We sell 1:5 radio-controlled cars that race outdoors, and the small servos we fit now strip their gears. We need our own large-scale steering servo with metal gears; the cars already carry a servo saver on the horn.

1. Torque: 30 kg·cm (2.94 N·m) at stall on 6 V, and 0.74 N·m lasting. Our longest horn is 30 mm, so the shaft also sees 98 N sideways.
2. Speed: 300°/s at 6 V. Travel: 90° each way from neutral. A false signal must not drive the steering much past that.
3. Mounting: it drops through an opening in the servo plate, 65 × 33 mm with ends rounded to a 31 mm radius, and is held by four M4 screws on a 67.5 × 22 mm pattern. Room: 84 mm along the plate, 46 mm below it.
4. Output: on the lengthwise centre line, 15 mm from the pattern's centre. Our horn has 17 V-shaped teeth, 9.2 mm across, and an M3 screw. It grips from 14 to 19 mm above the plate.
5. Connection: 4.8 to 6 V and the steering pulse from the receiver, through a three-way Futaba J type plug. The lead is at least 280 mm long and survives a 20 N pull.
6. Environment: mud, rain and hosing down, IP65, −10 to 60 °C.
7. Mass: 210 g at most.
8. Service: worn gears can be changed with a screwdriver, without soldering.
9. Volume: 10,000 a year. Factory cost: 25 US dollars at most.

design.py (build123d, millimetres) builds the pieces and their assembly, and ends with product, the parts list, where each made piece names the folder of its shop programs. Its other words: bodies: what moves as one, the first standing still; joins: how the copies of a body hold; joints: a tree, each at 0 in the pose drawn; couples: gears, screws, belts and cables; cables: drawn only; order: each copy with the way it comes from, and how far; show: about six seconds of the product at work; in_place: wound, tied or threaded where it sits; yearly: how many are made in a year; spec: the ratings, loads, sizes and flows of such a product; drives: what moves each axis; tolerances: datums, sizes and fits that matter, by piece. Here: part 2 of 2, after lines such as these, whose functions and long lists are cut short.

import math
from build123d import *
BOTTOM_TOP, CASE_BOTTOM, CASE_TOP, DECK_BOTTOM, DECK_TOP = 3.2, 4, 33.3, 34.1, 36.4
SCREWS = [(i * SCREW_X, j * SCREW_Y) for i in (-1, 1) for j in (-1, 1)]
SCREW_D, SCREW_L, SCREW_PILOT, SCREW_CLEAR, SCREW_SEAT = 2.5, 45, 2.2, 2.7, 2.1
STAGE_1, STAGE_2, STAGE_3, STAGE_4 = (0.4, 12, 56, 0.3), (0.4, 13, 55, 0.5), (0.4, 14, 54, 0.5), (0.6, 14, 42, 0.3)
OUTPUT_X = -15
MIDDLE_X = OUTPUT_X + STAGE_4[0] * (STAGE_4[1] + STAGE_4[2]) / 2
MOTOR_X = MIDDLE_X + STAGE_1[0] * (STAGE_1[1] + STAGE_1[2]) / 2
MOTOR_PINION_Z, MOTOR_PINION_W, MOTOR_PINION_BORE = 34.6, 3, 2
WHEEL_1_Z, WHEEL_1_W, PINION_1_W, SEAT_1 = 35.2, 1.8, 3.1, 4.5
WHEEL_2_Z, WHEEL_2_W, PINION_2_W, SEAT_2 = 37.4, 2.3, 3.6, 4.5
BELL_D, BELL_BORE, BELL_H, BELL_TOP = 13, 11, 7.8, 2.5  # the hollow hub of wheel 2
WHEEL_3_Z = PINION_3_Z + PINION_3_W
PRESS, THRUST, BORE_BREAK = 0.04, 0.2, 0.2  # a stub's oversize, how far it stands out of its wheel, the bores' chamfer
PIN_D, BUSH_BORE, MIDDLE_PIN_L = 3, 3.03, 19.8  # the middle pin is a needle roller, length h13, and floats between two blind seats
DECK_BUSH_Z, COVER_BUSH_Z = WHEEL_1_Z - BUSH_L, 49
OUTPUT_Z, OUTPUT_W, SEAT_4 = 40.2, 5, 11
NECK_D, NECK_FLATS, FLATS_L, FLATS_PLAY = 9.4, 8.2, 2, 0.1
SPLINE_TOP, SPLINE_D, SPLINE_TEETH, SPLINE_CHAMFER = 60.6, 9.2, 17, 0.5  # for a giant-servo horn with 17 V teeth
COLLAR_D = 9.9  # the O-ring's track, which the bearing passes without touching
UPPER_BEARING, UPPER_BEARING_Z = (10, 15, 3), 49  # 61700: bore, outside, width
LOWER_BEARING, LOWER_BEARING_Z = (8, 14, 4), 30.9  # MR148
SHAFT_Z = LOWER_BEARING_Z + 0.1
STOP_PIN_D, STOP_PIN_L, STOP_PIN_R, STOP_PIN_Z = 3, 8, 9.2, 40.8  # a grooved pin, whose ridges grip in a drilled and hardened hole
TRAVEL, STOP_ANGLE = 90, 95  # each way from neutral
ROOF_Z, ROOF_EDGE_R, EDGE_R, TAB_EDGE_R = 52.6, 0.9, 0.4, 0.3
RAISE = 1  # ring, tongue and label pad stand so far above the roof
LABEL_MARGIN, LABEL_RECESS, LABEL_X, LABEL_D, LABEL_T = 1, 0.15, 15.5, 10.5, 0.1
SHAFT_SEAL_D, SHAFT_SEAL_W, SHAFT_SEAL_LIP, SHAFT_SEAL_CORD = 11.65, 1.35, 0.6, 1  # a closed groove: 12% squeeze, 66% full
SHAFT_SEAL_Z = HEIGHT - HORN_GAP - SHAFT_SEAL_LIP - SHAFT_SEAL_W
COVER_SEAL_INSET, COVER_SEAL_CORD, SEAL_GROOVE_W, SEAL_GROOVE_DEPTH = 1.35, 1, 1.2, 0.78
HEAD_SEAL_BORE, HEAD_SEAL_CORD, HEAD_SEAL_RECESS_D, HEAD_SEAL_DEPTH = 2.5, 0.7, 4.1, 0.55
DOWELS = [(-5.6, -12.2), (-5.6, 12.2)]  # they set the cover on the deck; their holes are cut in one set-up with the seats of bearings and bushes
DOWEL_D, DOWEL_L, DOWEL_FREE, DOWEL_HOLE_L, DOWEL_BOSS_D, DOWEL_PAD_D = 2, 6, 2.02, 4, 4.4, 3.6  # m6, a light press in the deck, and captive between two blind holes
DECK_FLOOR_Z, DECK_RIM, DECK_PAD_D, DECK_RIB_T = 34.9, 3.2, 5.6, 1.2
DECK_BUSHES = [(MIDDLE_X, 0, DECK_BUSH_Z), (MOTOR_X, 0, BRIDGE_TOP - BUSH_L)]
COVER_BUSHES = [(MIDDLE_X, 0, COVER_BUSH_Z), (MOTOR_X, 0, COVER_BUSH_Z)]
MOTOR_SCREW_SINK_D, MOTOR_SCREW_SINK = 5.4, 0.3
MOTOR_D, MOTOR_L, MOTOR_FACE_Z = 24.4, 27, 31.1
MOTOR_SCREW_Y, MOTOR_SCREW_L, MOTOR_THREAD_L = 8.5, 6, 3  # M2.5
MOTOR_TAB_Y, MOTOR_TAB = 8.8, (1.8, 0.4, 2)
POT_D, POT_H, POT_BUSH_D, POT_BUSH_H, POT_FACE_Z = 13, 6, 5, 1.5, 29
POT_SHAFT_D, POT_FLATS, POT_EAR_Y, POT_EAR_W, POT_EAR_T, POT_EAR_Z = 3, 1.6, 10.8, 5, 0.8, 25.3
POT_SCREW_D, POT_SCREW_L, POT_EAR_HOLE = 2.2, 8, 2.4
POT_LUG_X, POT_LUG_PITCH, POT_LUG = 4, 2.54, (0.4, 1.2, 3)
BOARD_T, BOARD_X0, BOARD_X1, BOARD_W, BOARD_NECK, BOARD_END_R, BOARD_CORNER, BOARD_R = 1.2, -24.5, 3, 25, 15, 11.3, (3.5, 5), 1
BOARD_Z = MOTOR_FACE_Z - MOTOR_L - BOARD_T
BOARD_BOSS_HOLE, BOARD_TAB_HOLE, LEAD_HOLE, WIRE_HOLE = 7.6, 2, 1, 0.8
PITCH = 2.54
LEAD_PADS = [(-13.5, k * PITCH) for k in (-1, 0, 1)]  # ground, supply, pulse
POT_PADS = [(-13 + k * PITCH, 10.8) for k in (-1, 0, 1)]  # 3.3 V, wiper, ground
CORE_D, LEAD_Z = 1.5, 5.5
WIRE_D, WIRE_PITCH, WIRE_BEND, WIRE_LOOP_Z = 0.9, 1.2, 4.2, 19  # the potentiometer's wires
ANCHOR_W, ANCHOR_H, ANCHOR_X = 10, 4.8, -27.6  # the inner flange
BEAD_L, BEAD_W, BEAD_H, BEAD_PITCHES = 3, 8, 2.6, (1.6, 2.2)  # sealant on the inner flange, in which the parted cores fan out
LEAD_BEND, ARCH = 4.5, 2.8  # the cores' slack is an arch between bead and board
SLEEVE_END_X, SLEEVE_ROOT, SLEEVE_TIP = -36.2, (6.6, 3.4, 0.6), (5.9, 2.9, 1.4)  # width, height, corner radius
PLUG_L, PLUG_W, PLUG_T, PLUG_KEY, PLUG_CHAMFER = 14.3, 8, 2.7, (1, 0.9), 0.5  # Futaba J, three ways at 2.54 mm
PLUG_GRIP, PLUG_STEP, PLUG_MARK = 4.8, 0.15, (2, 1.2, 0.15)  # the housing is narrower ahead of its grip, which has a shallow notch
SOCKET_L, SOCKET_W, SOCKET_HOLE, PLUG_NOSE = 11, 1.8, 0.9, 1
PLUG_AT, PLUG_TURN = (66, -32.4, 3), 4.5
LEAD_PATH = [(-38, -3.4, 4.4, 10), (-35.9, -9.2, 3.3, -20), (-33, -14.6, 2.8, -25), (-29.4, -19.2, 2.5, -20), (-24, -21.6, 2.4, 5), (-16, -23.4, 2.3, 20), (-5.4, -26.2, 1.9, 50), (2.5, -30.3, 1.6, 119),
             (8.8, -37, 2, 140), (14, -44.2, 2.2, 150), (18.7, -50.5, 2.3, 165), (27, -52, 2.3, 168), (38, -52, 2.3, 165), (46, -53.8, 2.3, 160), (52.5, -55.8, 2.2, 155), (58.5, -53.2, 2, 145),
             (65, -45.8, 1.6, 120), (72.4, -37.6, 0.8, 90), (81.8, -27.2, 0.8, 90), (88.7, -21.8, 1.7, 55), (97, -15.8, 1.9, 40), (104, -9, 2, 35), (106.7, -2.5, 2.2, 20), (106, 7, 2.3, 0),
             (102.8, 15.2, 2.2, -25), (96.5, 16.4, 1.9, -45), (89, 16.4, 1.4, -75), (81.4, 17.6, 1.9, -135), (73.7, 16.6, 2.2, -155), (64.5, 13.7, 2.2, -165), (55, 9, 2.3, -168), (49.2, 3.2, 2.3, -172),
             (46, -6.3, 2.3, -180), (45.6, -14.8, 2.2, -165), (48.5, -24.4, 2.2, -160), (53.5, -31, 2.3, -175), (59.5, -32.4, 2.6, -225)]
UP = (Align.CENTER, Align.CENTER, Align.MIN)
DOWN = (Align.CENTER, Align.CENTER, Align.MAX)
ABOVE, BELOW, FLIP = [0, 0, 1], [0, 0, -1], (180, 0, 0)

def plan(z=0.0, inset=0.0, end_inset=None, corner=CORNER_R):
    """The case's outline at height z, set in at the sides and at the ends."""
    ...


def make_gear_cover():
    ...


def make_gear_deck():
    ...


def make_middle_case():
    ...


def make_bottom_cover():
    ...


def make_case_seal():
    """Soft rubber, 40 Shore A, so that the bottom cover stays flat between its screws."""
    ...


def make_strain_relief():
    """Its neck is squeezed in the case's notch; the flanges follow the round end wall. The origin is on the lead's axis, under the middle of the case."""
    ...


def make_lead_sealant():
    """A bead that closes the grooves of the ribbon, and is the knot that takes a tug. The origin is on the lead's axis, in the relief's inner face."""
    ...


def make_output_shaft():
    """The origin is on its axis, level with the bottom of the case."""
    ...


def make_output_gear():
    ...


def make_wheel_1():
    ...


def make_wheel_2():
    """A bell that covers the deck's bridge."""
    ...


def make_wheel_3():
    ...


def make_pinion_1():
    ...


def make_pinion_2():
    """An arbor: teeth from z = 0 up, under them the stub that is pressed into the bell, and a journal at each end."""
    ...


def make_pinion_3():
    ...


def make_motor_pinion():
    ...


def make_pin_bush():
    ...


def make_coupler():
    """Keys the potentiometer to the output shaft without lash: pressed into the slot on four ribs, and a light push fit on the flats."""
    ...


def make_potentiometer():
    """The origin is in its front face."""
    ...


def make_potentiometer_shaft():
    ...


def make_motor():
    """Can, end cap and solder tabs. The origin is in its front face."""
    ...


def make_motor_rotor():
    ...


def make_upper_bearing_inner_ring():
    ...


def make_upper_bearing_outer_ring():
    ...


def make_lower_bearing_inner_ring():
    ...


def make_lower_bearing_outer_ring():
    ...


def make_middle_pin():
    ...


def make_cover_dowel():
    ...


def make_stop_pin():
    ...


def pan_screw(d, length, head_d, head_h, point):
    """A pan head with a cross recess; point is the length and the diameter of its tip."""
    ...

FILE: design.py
def make_case_screw():
    return pan_screw(SCREW_D, SCREW_L, 4.8, 2.07, (2, 0.5))


def make_motor_screw():
    return pan_screw(SCREW_D, MOTOR_SCREW_L, 5, 2.1, (0.3, 1.9))


def make_potentiometer_screw():
    return pan_screw(POT_SCREW_D, POT_SCREW_L, 4.2, 1.83, (1.76, 0.4))


def o_ring(bore, cord):
    with BuildPart() as ring:
        Torus((bore + cord) / 2, cord / 2)
    return ring.part


def make_shaft_seal():
    """As it lies between track and groove. Free, its bore is a little over the track's, so that it isn't stretched on the turning shaft."""
    return o_ring((COLLAR_D + SHAFT_SEAL_D) / 2 - SHAFT_SEAL_CORD, SHAFT_SEAL_CORD)


def make_head_seal():
    return o_ring(HEAD_SEAL_BORE, HEAD_SEAL_CORD)


def make_cover_seal():
    """An O-ring, as it lies in the deck's groove."""
    path = plan(inset=COVER_SEAL_INSET).wire()
    with BuildPart() as ring:
        with BuildSketch(Plane(path @ 0, z_dir=path % 0)):
            Circle(COVER_SEAL_CORD / 2)
        sweep(path=path)
    return ring.part


def make_sticker():
    with BuildPart() as sticker:
        Cylinder(LABEL_D / 2, LABEL_T, align=UP)
    return sticker.part


def make_plug_housing():
    """The origin is in the middle of the end where the lead enters."""
    with BuildPart() as plug:
        Box(PLUG_L, PLUG_W, PLUG_T, align=(Align.MIN, Align.CENTER, Align.CENTER))
        chamfer(plug.edges().filter_by(Axis.X).group_by(Axis.Z)[-1], PLUG_CHAMFER / 2)
        Box(PLUG_GRIP, PLUG_W + 2 * PLUG_STEP, PLUG_T, align=(Align.MIN, Align.CENTER, Align.CENTER))
        with Locations((0, 0, PLUG_T / 2)):
            Box(*PLUG_MARK, align=(Align.MIN, Align.CENTER, Align.MAX), mode=Mode.SUBTRACT)
        with BuildSketch(Plane.XY.offset(-PLUG_T / 2)):
            wide, y = PLUG_KEY[0], -PLUG_W / 2
            Polygon((PLUG_CHAMFER, y), (PLUG_CHAMFER, y - wide), (PLUG_L - PLUG_CHAMFER - wide, y - wide), (PLUG_L - PLUG_CHAMFER, y), align=None)
        extrude(amount=PLUG_KEY[1])
        with GridLocations(0, PITCH, 1, 3):
            Box(PLUG_L - PLUG_NOSE, SOCKET_W, SOCKET_W, align=(Align.MIN, Align.CENTER, Align.CENTER), mode=Mode.SUBTRACT)
            Box(PLUG_L, SOCKET_HOLE, SOCKET_HOLE, align=(Align.MIN, Align.CENTER, Align.CENTER), mode=Mode.SUBTRACT)
            with Locations((PLUG_L / 2, 0, 0)):
                Box(PLUG_L / 4, CORE_D, PLUG_T, align=DOWN, mode=Mode.SUBTRACT)
    return plug.part


def make_plug_socket():
    with BuildPart() as socket:
        Box(SOCKET_L, SOCKET_W, SOCKET_W, align=(Align.MAX, Align.CENTER, Align.CENTER))
        Box(SOCKET_L / 2, SOCKET_HOLE, SOCKET_HOLE, align=(Align.MAX, Align.CENTER, Align.CENTER), mode=Mode.SUBTRACT)
    return socket.part


def board_outline():
    with BuildSketch() as outline:
        with Locations(((BOARD_X0 + BOARD_X1) / 2, 0)):
            Rectangle(BOARD_X1 - BOARD_X0, BOARD_W)
        with Locations(*[(BOARD_X0, side * BOARD_W / 2) for side in (-1, 1)]):
            Rectangle(2 * BOARD_CORNER[0], 2 * BOARD_CORNER[1], mode=Mode.SUBTRACT)
        Rectangle(MOTOR_X, BOARD_NECK, align=(Align.MIN, Align.CENTER))
        with Locations((MOTOR_X, 0)):
            Circle(BOARD_END_R)
        fillet(outline.vertices().filter_by(lambda v: abs(v.Y) > 1), BOARD_R)
    return outline.sketch


def make_control_board():
    with BuildPart() as board:
        extrude(board_outline(), BOARD_T)
        with Locations((MOTOR_X, 0)):
            Hole(BOARD_BOSS_HOLE / 2)
            with GridLocations(0, 2 * MOTOR_TAB_Y, 1, 2):
                Hole(BOARD_TAB_HOLE / 2)
        with Locations(*LEAD_PADS):
            Hole(LEAD_HOLE / 2)
        with Locations(*POT_PADS):
            Hole(WIRE_HOLE / 2)
    return board.part


def lead_core(side):
    """One core of the lead, from its pad on the board to its socket in the plug; side: 1 black, 0 red, -1 white."""
    turn = math.radians(PLUG_TURN)
    along, across = Vector(math.cos(turn), math.sin(turn), 0), Vector(-math.sin(turn), math.cos(turn), 0)
    middle = [Vector(SLEEVE_END_X, 0, LEAD_Z), *(Vector(row[:3]) for row in LEAD_PATH), Vector(PLUG_AT)]
    points = [Vector(SLEEVE_END_X, -side * CORE_D, LEAD_Z)]
    for before, here, after, row in zip(middle, middle[1:], middle[2:], LEAD_PATH):
        left, roll = Vector(0, 0, 1).cross(after - before).normalized(), math.radians(row[3])
        points.append(here + (Vector(0, 0, math.cos(roll)) + left * math.sin(roll)) * side * CORE_D)
    points.append(Vector(PLUG_AT) + across * side * PITCH)
    ways = [Vector(-1, 0, 0), *(((b - a).normalized() + (c - b).normalized()).normalized() for a, b, c in zip(points, points[1:], points[2:])), along]
    x, y = LEAD_PADS[1 - side]
    west, top = Vector(-1, 0, 0), BOARD_Z + BOARD_T
    inside = [(Vector(x, y, top), Vector(ABOVE)), (Vector(x - LEAD_BEND, y, LEAD_Z + ARCH), west),
              (Vector(ANCHOR_X + BEAD_L, -side * BEAD_PITCHES[1], LEAD_Z), west), (Vector(ANCHOR_X, -side * CORE_D, LEAD_Z), west)]
    end = (points[-1] + along * (PLUG_L - PLUG_NOSE - SOCKET_L), along)
    return [["case", list(point), list(way)] for point, way in [*inside, *zip(points, ways), end]]


def pot_wire(k):
    """From a lug of the potentiometer to its pad on the board, in a loop that lets board or deck be lifted out."""
    x, side = OUTPUT_X + POT_LUG_X, (k - 1) * WIRE_PITCH
    points = [((x, (k - 1) * POT_LUG_PITCH, POT_FACE_Z - POT_H - POT_LUG[2]), BELOW),
              ((x + WIRE_BEND, side, WIRE_LOOP_Z - WIRE_BEND), [1, 0, 0]),
              ((x + 2 * WIRE_BEND, side, WIRE_LOOP_Z), ABOVE),
              ((x + 2 * WIRE_BEND, WIRE_BEND, WIRE_LOOP_Z + WIRE_BEND - side), [0, 1, 0]),
              ((x + 2 * WIRE_BEND, 2 * WIRE_BEND - side, WIRE_LOOP_Z), BELOW),
              ((*POT_PADS[k], BOARD_Z + BOARD_T), BELOW)]
    return [["case", list(point), way] for point, way in points]


def meshed(teeth):
    """The turn that puts a gap toward -X, where its mate has a tooth."""
    return 180 + 180 / teeth


if __name__ == "__main__":
    plug = Location(PLUG_AT, PLUG_TURN)
    case_seal, pin_bush, plug_socket, head_seal = make_case_seal(), make_pin_bush(), make_plug_socket(), make_head_seal()
    case_screw, motor_screw, pot_screw, cover_dowel = make_case_screw(), make_motor_screw(), make_potentiometer_screw(), make_cover_dowel()
    assembly = Compound(children=[
        Location((0, 0, 0)) * make_middle_case(),  # Middle case-1
        Location((0, 0, 0)) * make_gear_deck(),  # Gear deck-1
        Location((0, 0, 0)) * make_gear_cover(),  # Gear cover-1
        Location((0, 0, 0)) * make_bottom_cover(),  # Bottom cover-1
        Location((0, 0, (CASE_TOP + DECK_BOTTOM) / 2)) * case_seal,  # Case seal-1
        Location((0, 0, (BOTTOM_TOP + CASE_BOTTOM) / 2)) * case_seal,  # Case seal-2
        Location((0, 0, DECK_TOP - SEAL_GROOVE_DEPTH / 2)) * make_cover_seal(),  # Cover seal-1
        Location((OUTPUT_X, 0, SHAFT_SEAL_Z + SHAFT_SEAL_W / 2)) * make_shaft_seal(),  # Shaft seal-1
        *[Location((x, y, SCREW_SEAT + HEAD_SEAL_DEPTH / 2)) * head_seal for x, y in SCREWS],  # Head seal
        *[Location((x, y, SCREW_SEAT), FLIP) * case_screw for x, y in SCREWS],  # Case screw
        Location((LABEL_X, 0, ROOF_Z + RAISE - LABEL_RECESS)) * make_sticker(),  # Sticker-1
        Location((MOTOR_X, 0, MOTOR_FACE_Z)) * make_motor(),  # Motor-1
        Location((MOTOR_X, 0, MOTOR_FACE_Z)) * make_motor_rotor(),  # Motor rotor-1
        *[Location((MOTOR_X, side * MOTOR_SCREW_Y, DECK_FLOOR_Z - MOTOR_SCREW_SINK)) * motor_screw for side in (-1, 1)],  # Motor screw
        Location((MOTOR_X, 0, MOTOR_PINION_Z), meshed(STAGE_1[1])) * make_motor_pinion(),  # Motor pinion-1
        Location((MIDDLE_X, 0, WHEEL_1_Z)) * make_wheel_1(),  # Wheel 1-1
        Location((MIDDLE_X, 0, WHEEL_1_Z + WHEEL_1_W)) * make_pinion_1(),  # Pinion 1-1
        Location((MOTOR_X, 0, WHEEL_2_Z), meshed(STAGE_2[2])) * make_wheel_2(),  # Wheel 2-1
        Location((MOTOR_X, 0, WHEEL_2_Z + BELL_H), meshed(STAGE_3[1])) * make_pinion_2(),  # Pinion 2-1
        Location((MIDDLE_X, 0, WHEEL_3_Z)) * make_wheel_3(),  # Wheel 3-1
        Location((MIDDLE_X, 0, WHEEL_3_Z), (180, 0, meshed(STAGE_4[1]))) * make_pinion_3(),  # Pinion 3-1
        Location((OUTPUT_X, 0, OUTPUT_Z)) * make_output_gear(),  # Output gear-1
        Location((OUTPUT_X, 0, 0)) * make_output_shaft(),  # Output shaft-1
        Location((OUTPUT_X - STOP_PIN_R, 0, STOP_PIN_Z)) * make_stop_pin(),  # Stop pin-1
        Location((MIDDLE_X, 0, DECK_BUSH_Z)) * make_middle_pin(),  # Middle pin-1
        *[Location((x, y, DECK_TOP - DOWEL_L / 2)) * cover_dowel for x, y in DOWELS],  # Cover dowel
        *[Location(at) * pin_bush for at in DECK_BUSHES + COVER_BUSHES],  # Pin bush
        Location((OUTPUT_X, 0, UPPER_BEARING_Z)) * make_upper_bearing_inner_ring(),  # Upper bearing inner ring-1
        Location((OUTPUT_X, 0, UPPER_BEARING_Z)) * make_upper_bearing_outer_ring(),  # Upper bearing outer ring-1
        Location((OUTPUT_X, 0, LOWER_BEARING_Z)) * make_lower_bearing_inner_ring(),  # Lower bearing inner ring-1
        Location((OUTPUT_X, 0, LOWER_BEARING_Z)) * make_lower_bearing_outer_ring(),  # Lower bearing outer ring-1
        Location((OUTPUT_X, 0, POT_FACE_Z)) * make_potentiometer(),  # Potentiometer-1
        Location((OUTPUT_X, 0, POT_FACE_Z)) * make_potentiometer_shaft(),  # Potentiometer shaft-1
        *[Location((OUTPUT_X, side * POT_EAR_Y, POT_EAR_Z - POT_EAR_T), FLIP) * pot_screw for side in (-1, 1)],  # Potentiometer screw
        Location((OUTPUT_X, 0, SHAFT_Z)) * make_coupler(),  # Coupler-1
        Location((0, 0, BOARD_Z)) * make_control_board(),  # Control board-1
        Location((0, 0, LEAD_Z)) * make_strain_relief(),  # Strain relief-1
        Location((ANCHOR_X, 0, LEAD_Z)) * make_lead_sealant(),  # Lead sealant-1
        plug * make_plug_housing(),  # Plug housing-1
        *[plug * Location((PLUG_L - PLUG_NOSE, k * PITCH, 0)) * plug_socket for k in (-1, 0, 1)],  # Plug socket
    ])

MOTOR = "brushed DC can motor 24.4 x 27, plastic end cap, locating hole, knurled 2 mm shaft, 6 V, 11400 rpm, 20 mN m and 4.5 A at stall"
POT = "potentiometer 5 kOhm linear, 13 mm, 220 degrees, with mounting ears"
PLUG = "supply and signal plug, Futaba J type, 3 crimp sockets at 2.54 mm"
UPPER, LOWER = "ball bearing 61700 10 x 15 x 3", "ball bearing MR148ZZ 8 x 14 x 4"
DOWEL = {"material": "bearing steel 100Cr6", "finish": "steel"}
GEARS = [("gear 3", "output", STAGE_4, MIDDLE_X, "Pinion 3-1", "Output gear-1"), ("gear 2", "gear 3", STAGE_3, MOTOR_X, "Pinion 2-1", "Wheel 3-1"),
         ("gear 1", "gear 2", STAGE_2, MIDDLE_X, "Pinion 1-1", "Wheel 2-1"), ("rotor", "gear 1", STAGE_1, MOTOR_X, "Motor pinion-1", "Wheel 1-1")]

product = {
    "name": "Giant-scale metal-gear servo, 30 kg cm",
    "yearly": 10000,
    "pieces": {
        "Gear cover": {"folder": "gear_cover", "material": "PA6-GF30", "finish": "black plastic"},
        "Gear deck": {"folder": "gear_deck", "material": "PA6-GF30", "finish": "black plastic"},
        "Bottom cover": {"folder": "bottom_cover", "material": "PA6-GF30", "finish": "black plastic"},
        "Middle case": {"folder": "middle_case", "material": "aluminium 6063-T6", "finish": "#8a9694 anodised aluminium"},
        "Case seal": {"folder": "case_seal", "material": "rubber NBR", "finish": "black rubber"},
        "Strain relief": {"folder": "strain_relief", "material": "rubber NBR", "finish": "black rubber"},
        "Output shaft": {"folder": "output_shaft", "material": "brass C360", "finish": "brass"},
        "Output gear": {"folder": "output_gear", "material": "case-hardening steel 16MnCr5", "finish": "blackened steel"},
        "Wheel 1": {"folder": "wheel_1", "material": "brass C360", "finish": "brass"},
        "Wheel 2": {"folder": "wheel_2", "material": "brass C360", "finish": "brass"},
        "Wheel 3": {"folder": "wheel_3", "material": "case-hardening steel 16MnCr5", "finish": "blackened steel"},
        "Pinion 1": {"folder": "pinion_1", "material": "case-hardening steel 16MnCr5", "finish": "blackened steel"},
        "Pinion 2": {"folder": "pinion_2", "material": "case-hardening steel 16MnCr5", "finish": "blackened steel"},
        "Pinion 3": {"folder": "pinion_3", "material": "case-hardening steel 16MnCr5", "finish": "blackened steel"},
        "Motor pinion": {"folder": "motor_pinion", "material": "brass C360", "finish": "brass"},
        "Pin bush": {"folder": "pin_bush", "material": "brass C360", "finish": "brass"},
        "Coupler": {"folder": "coupler", "material": "acetal (POM)", "finish": "white plastic"},
        "Control board": {"folder": "control_board", "material": "FR4", "finish": "green"},
        "Motor": {"bought": MOTOR, "material": "steel", "finish": "zinc steel", "grams": 29,
                  "threads": [{"male": False, "d": SCREW_D, "pitch": 0.45, "from": [0, side * MOTOR_SCREW_Y, 0], "to": [0, side * MOTOR_SCREW_Y, -MOTOR_THREAD_L]} for side in (-1, 1)]},
        "Motor rotor": {"bought": MOTOR, "material": "steel", "finish": "steel", "grams": 15},
        "Potentiometer": {"bought": POT, "material": "PBT-GF30", "finish": "dark green plastic", "grams": 1.8},
        "Potentiometer shaft": {"bought": POT, "material": "brass", "finish": "brass", "grams": 0.4},
        "Upper bearing inner ring": {"bought": UPPER, "material": "bearing steel 100Cr6", "finish": "steel", "grams": 0.5},
        "Upper bearing outer ring": {"bought": UPPER, "material": "bearing steel 100Cr6", "finish": "steel", "grams": 0.9},
        "Lower bearing inner ring": {"bought": LOWER, "material": "bearing steel 100Cr6", "finish": "steel", "grams": 0.7},
        "Lower bearing outer ring": {"bought": LOWER, "material": "bearing steel 100Cr6", "finish": "steel", "grams": 1.4},
        "Middle pin": {"bought": f"hardened and ground needle roller ISO 3096 {PIN_D} x {MIDDLE_PIN_L}, flat ends, gauge 0/-2", **DOWEL, "grams": 1.1},
        "Cover dowel": {"bought": f"hardened and ground dowel pin ISO 8734 {DOWEL_D} x {DOWEL_L}", **DOWEL, "grams": 0.15},
        "Stop pin": {"bought": f"grooved pin ISO 8740 {STOP_PIN_D} x {STOP_PIN_L}", "material": "steel", "finish": "steel", "grams": 0.44},
        "Case screw": {"bought": f"TAPPING {SCREW_D}x{SCREW_L}"},
        "Motor screw": {"bought": f"ISO7045 M{SCREW_D}x{MOTOR_SCREW_L}"},
        "Potentiometer screw": {"bought": f"TAPPING {POT_SCREW_D}x{POT_SCREW_L}"},
        "Shaft seal": {"bought": f"ORING {UPPER_BEARING[0]}x{SHAFT_SEAL_CORD}"},
        "Head seal": {"bought": f"ORING {HEAD_SEAL_BORE}x{HEAD_SEAL_CORD}"},
        "Cover seal": {"bought": "O-ring 52 x 1, NBR", "material": "rubber NBR", "finish": "black rubber", "grams": 0.16},
        "Lead sealant": {"bought": "polyurethane adhesive sealant", "material": "polyurethane", "finish": "black rubber", "grams": 0.06},
        "Sticker": {"bought": "self-adhesive round label 10.5 mm", "material": "PVC", "finish": "#d8d820 plastic", "grams": 0.01},
        "Plug housing": {"bought": PLUG, "material": "PA6", "finish": "black plastic", "grams": 0.25},
        "Plug socket": {"bought": PLUG, "material": "phosphor bronze", "finish": "gold", "grams": 0.08},
    },
    "bodies": {
        "case": ["Middle case-1"],
        "output": ["Output shaft-1", "Output gear-1", "Stop pin-1", "Upper bearing inner ring-1", "Lower bearing inner ring-1", "Coupler-1", "Potentiometer shaft-1"],
        "gear 3": ["Wheel 3-1", "Pinion 3-1"],
        "gear 2": ["Wheel 2-1", "Pinion 2-1"],
        "gear 1": ["Wheel 1-1", "Pinion 1-1"],
        "rotor": ["Motor rotor-1", "Motor pinion-1"],
    },
    "joins": [
        *[[f"Pinion {k}-1", f"Wheel {k}-1", "press"] for k in (1, 2, 3)],
        ["Motor pinion-1", "Motor rotor-1", "press"],
        ["Output gear-1", "Output shaft-1", "press"],
        ["Stop pin-1", "Output gear-1", "press"],
        ["Upper bearing outer ring-1", "Gear cover-1", "press"],
        ["Lower bearing outer ring-1", "Gear deck-1", "press"],
        ["Coupler-1", "Potentiometer shaft-1", "press"],
        *[[f"Pin bush-{k}", "Gear deck-1", "press"] for k in (1, 2)],
        *[[f"Pin bush-{k}", "Gear cover-1", "press"] for k in (3, 4)],
        *[[f"Cover dowel-{k}", "Gear deck-1", "press"] for k in (1, 2)],
        ["Motor-1", "Middle case-1", "glue"],  # heat-conducting silicone
        ["Lead sealant-1", "Strain relief-1", "glue"],
        ["Control board-1", "Motor-1", "solder"],
        *[[f"Motor screw-{k}", "Motor-1", "glue"] for k in (1, 2)],  # thread lock
        ["Sticker-1", "Gear cover-1", "glue"],
    ],
    "joints": [
        {"name": "output", "type": "hinge", "on": "case", "moves": "output", "at": [OUTPUT_X, 0, UPPER_BEARING_Z], "axis": ABOVE, "range": [-TRAVEL, TRAVEL]},
        *[{"name": name, "type": "hinge", "on": "case", "moves": name, "at": [x, 0, OUTPUT_Z], "axis": ABOVE} for name, _, _, x, _, _ in GEARS],
    ],
    "couples": [{"follows": name, "drive": mate, "ratio": -stage[2] / stage[1], "between": [small, large]} for name, mate, stage, _, small, large in GEARS],
    # 11400 rpm / 228 is 300 degrees a second. The stop pin meets the cover's ribs 5 degrees past each end of the range.
    "drives": [{"joint": "output", "by": ["Motor-1", "Motor rotor-1"], "rated": 0.74, "peak": 2.94, "speed": 300, "brake": False}],
    # Rails: 4.8 to 6 V from the receiver, 4.1 A at stall, by the red and black cores (22 AWG) to J1 and on through the resettable fuse F1; 3.3 V, 10 mA, from U2 on the board.
    # Motor: H-bridge Q1 to Q4 (12 A), which drives, coasts and brakes and is interlocked in hardware; the motor's tabs are soldered into M1, and its current comes from the shunt R10 to U1's comparator.
    # Potentiometer: 3.3 V, wiper and ground by three wires from J2 to U1's converter. Command: the pulse on the white core, through R1 to U1. There is no holding brake, fan or stop button.
    # U1's firmware is not part of this design. It is loaded at the test pads, stores the neutral point and the comparator's offset, brakes before it reverses, chops the current at 4.5 A and after 2 s of stall cuts it back to what holds 0.74 N m; F1 ends a stall or a short without it.
    "cables": [
        *[{"d": CORE_D, "finish": f"{colour} plastic", "through": lead_core(side)} for side, colour in ((1, "black"), (0, "red"), (-1, "white"))],
        *[{"d": WIRE_D, "finish": f"{colour} plastic", "through": pot_wire(k)} for k, colour in enumerate(("red", "white", "black"))],
    ],
    "order": [
        {"put": ["Middle case-1"]},
        {"group": "motor", "steps": [{"put": ["Motor-1", "Motor rotor-1"]}, {"put": ["Motor pinion-1"], "from": ABOVE, "travel": 10}]},
        {"group": "deck", "steps": [
            {"put": ["Gear deck-1"]},
            {"put": ["Pin bush-1", "Pin bush-2", "Cover dowel-1", "Cover dowel-2"], "from": ABOVE, "travel": 15},
            {"put": ["Lower bearing inner ring-1", "Lower bearing outer ring-1"], "from": ABOVE, "travel": 15},
            {"put": ["@motor"], "from": BELOW, "travel": 15},
            {"put": ["Motor screw-1", "Motor screw-2"], "from": ABOVE, "travel": 25},
            {"put": ["Case seal-1"], "from": BELOW, "travel": 40},
        ]},
        {"put": ["@deck"], "from": ABOVE, "travel": 40},
        {"group": "gear 1", "steps": [{"put": ["Wheel 1-1"]}, {"put": ["Pinion 1-1"], "from": ABOVE, "travel": 10}]},
        {"put": ["@gear 1"], "path": [[-1.8, 0, 0], [0, 0, 20]]},
        {"put": ["Middle pin-1"], "from": ABOVE, "travel": 25},
        {"group": "gear 2", "steps": [{"put": ["Wheel 2-1"]}, {"put": ["Pinion 2-1"], "from": ABOVE, "travel": 10}]},
        {"put": ["@gear 2"], "from": ABOVE, "travel": 20},
        {"group": "output", "steps": [
            {"put": ["Output shaft-1"]},
            {"put": ["Output gear-1"], "from": BELOW, "travel": 20},
            {"put": ["Stop pin-1"], "from": ABOVE, "travel": 25},
            {"put": ["Coupler-1"], "from": BELOW, "travel": 10},
        ]},
        {"put": ["@output"], "from": ABOVE, "travel": 25},
        {"group": "gear 3", "steps": [{"put": ["Wheel 3-1"]}, {"put": ["Pinion 3-1"], "from": BELOW, "travel": 10}]},
        {"put": ["@gear 3"], "from": ABOVE, "travel": 25},
        {"put": ["Cover seal-1"], "from": ABOVE, "travel": 30},
        {"group": "cover", "steps": [
            {"put": ["Gear cover-1"]},
            {"put": ["Shaft seal-1"], "from": BELOW, "travel": 20},  # greased, and sprung into its groove in full view
            {"put": ["Upper bearing inner ring-1", "Upper bearing outer ring-1"], "from": BELOW, "travel": 20},
            {"put": ["Pin bush-3", "Pin bush-4"], "from": BELOW, "travel": 20},
        ]},
        {"put": ["@cover"], "from": ABOVE, "travel": 30},
        # The potentiometer goes in through the open case, set to mid-travel, with the output held at neutral.
        {"put": ["Potentiometer-1", "Potentiometer shaft-1"], "from": BELOW, "travel": 35},
        {"put": ["Potentiometer screw-1", "Potentiometer screw-2"], "from": BELOW, "travel": 35},
        # The lead comes with its plug on; it is threaded through the relief, sealed and soldered to the board before these go in
        {"group": "lead", "steps": [{"put": ["Strain relief-1"]}, {"put": ["Lead sealant-1"], "in_place": "poured"}]},
        {"put": ["@lead"], "from": BELOW, "travel": 10},
        {"put": ["Control board-1"], "from": BELOW, "travel": 15},
        {"put": ["Plug housing-1", "Plug socket-1", "Plug socket-2", "Plug socket-3"], "from": ABOVE, "travel": 10},
        {"group": "bottom", "steps": [{"put": ["Bottom cover-1"]}, {"put": ["Case seal-2"], "from": ABOVE, "travel": 10}]},
        {"put": ["@bottom"], "from": BELOW, "travel": 10},
        {"put": [f"Head seal-{k}" for k in (1, 2, 3, 4)], "from": BELOW, "travel": 10},
        {"put": [f"Case screw-{k}" for k in (1, 2, 3, 4)], "from": BELOW, "travel": 50},
        {"put": ["Sticker-1"], "from": ABOVE, "travel": 15},
    ],
    # The output gear's seat is turned as closely as the journals, so that the press fit alone carries the stall torque.
    "tolerances": {"Output shaft": {"features": [{"at": [(SEAT_4 + PRESS) / 2, 0, OUTPUT_Z + (FLATS_L + OUTPUT_W) / 2], "size": "h6"}]}},
    "show": [{"move": {"output": TRAVEL}, "seconds": 1.2}, {"move": {"output": -TRAVEL}, "seconds": 2}, {"move": {"output": 30}, "seconds": 1.4}, {"move": {"output": -30}, "seconds": 0.8}, {"move": {"output": 0}, "seconds": 0.6}],
    # The loads are the stall torque, and its force at the end of a 30 mm horn.
    "spec": {"grams": 165, "volts": 6, "use": "vehicle, outdoor", "celsius": [-10, 60], "ip": 65, "mates": [["Output shaft-1", "M3"]],
             "loads": [{"joint": "output", "newton_metres": 2.94}, {"on": "Output shaft-1", "newtons": 98, "way": [0, 1, 0], "at": [OUTPUT_X, 0, SPLINE_TOP - 2]}]},
}
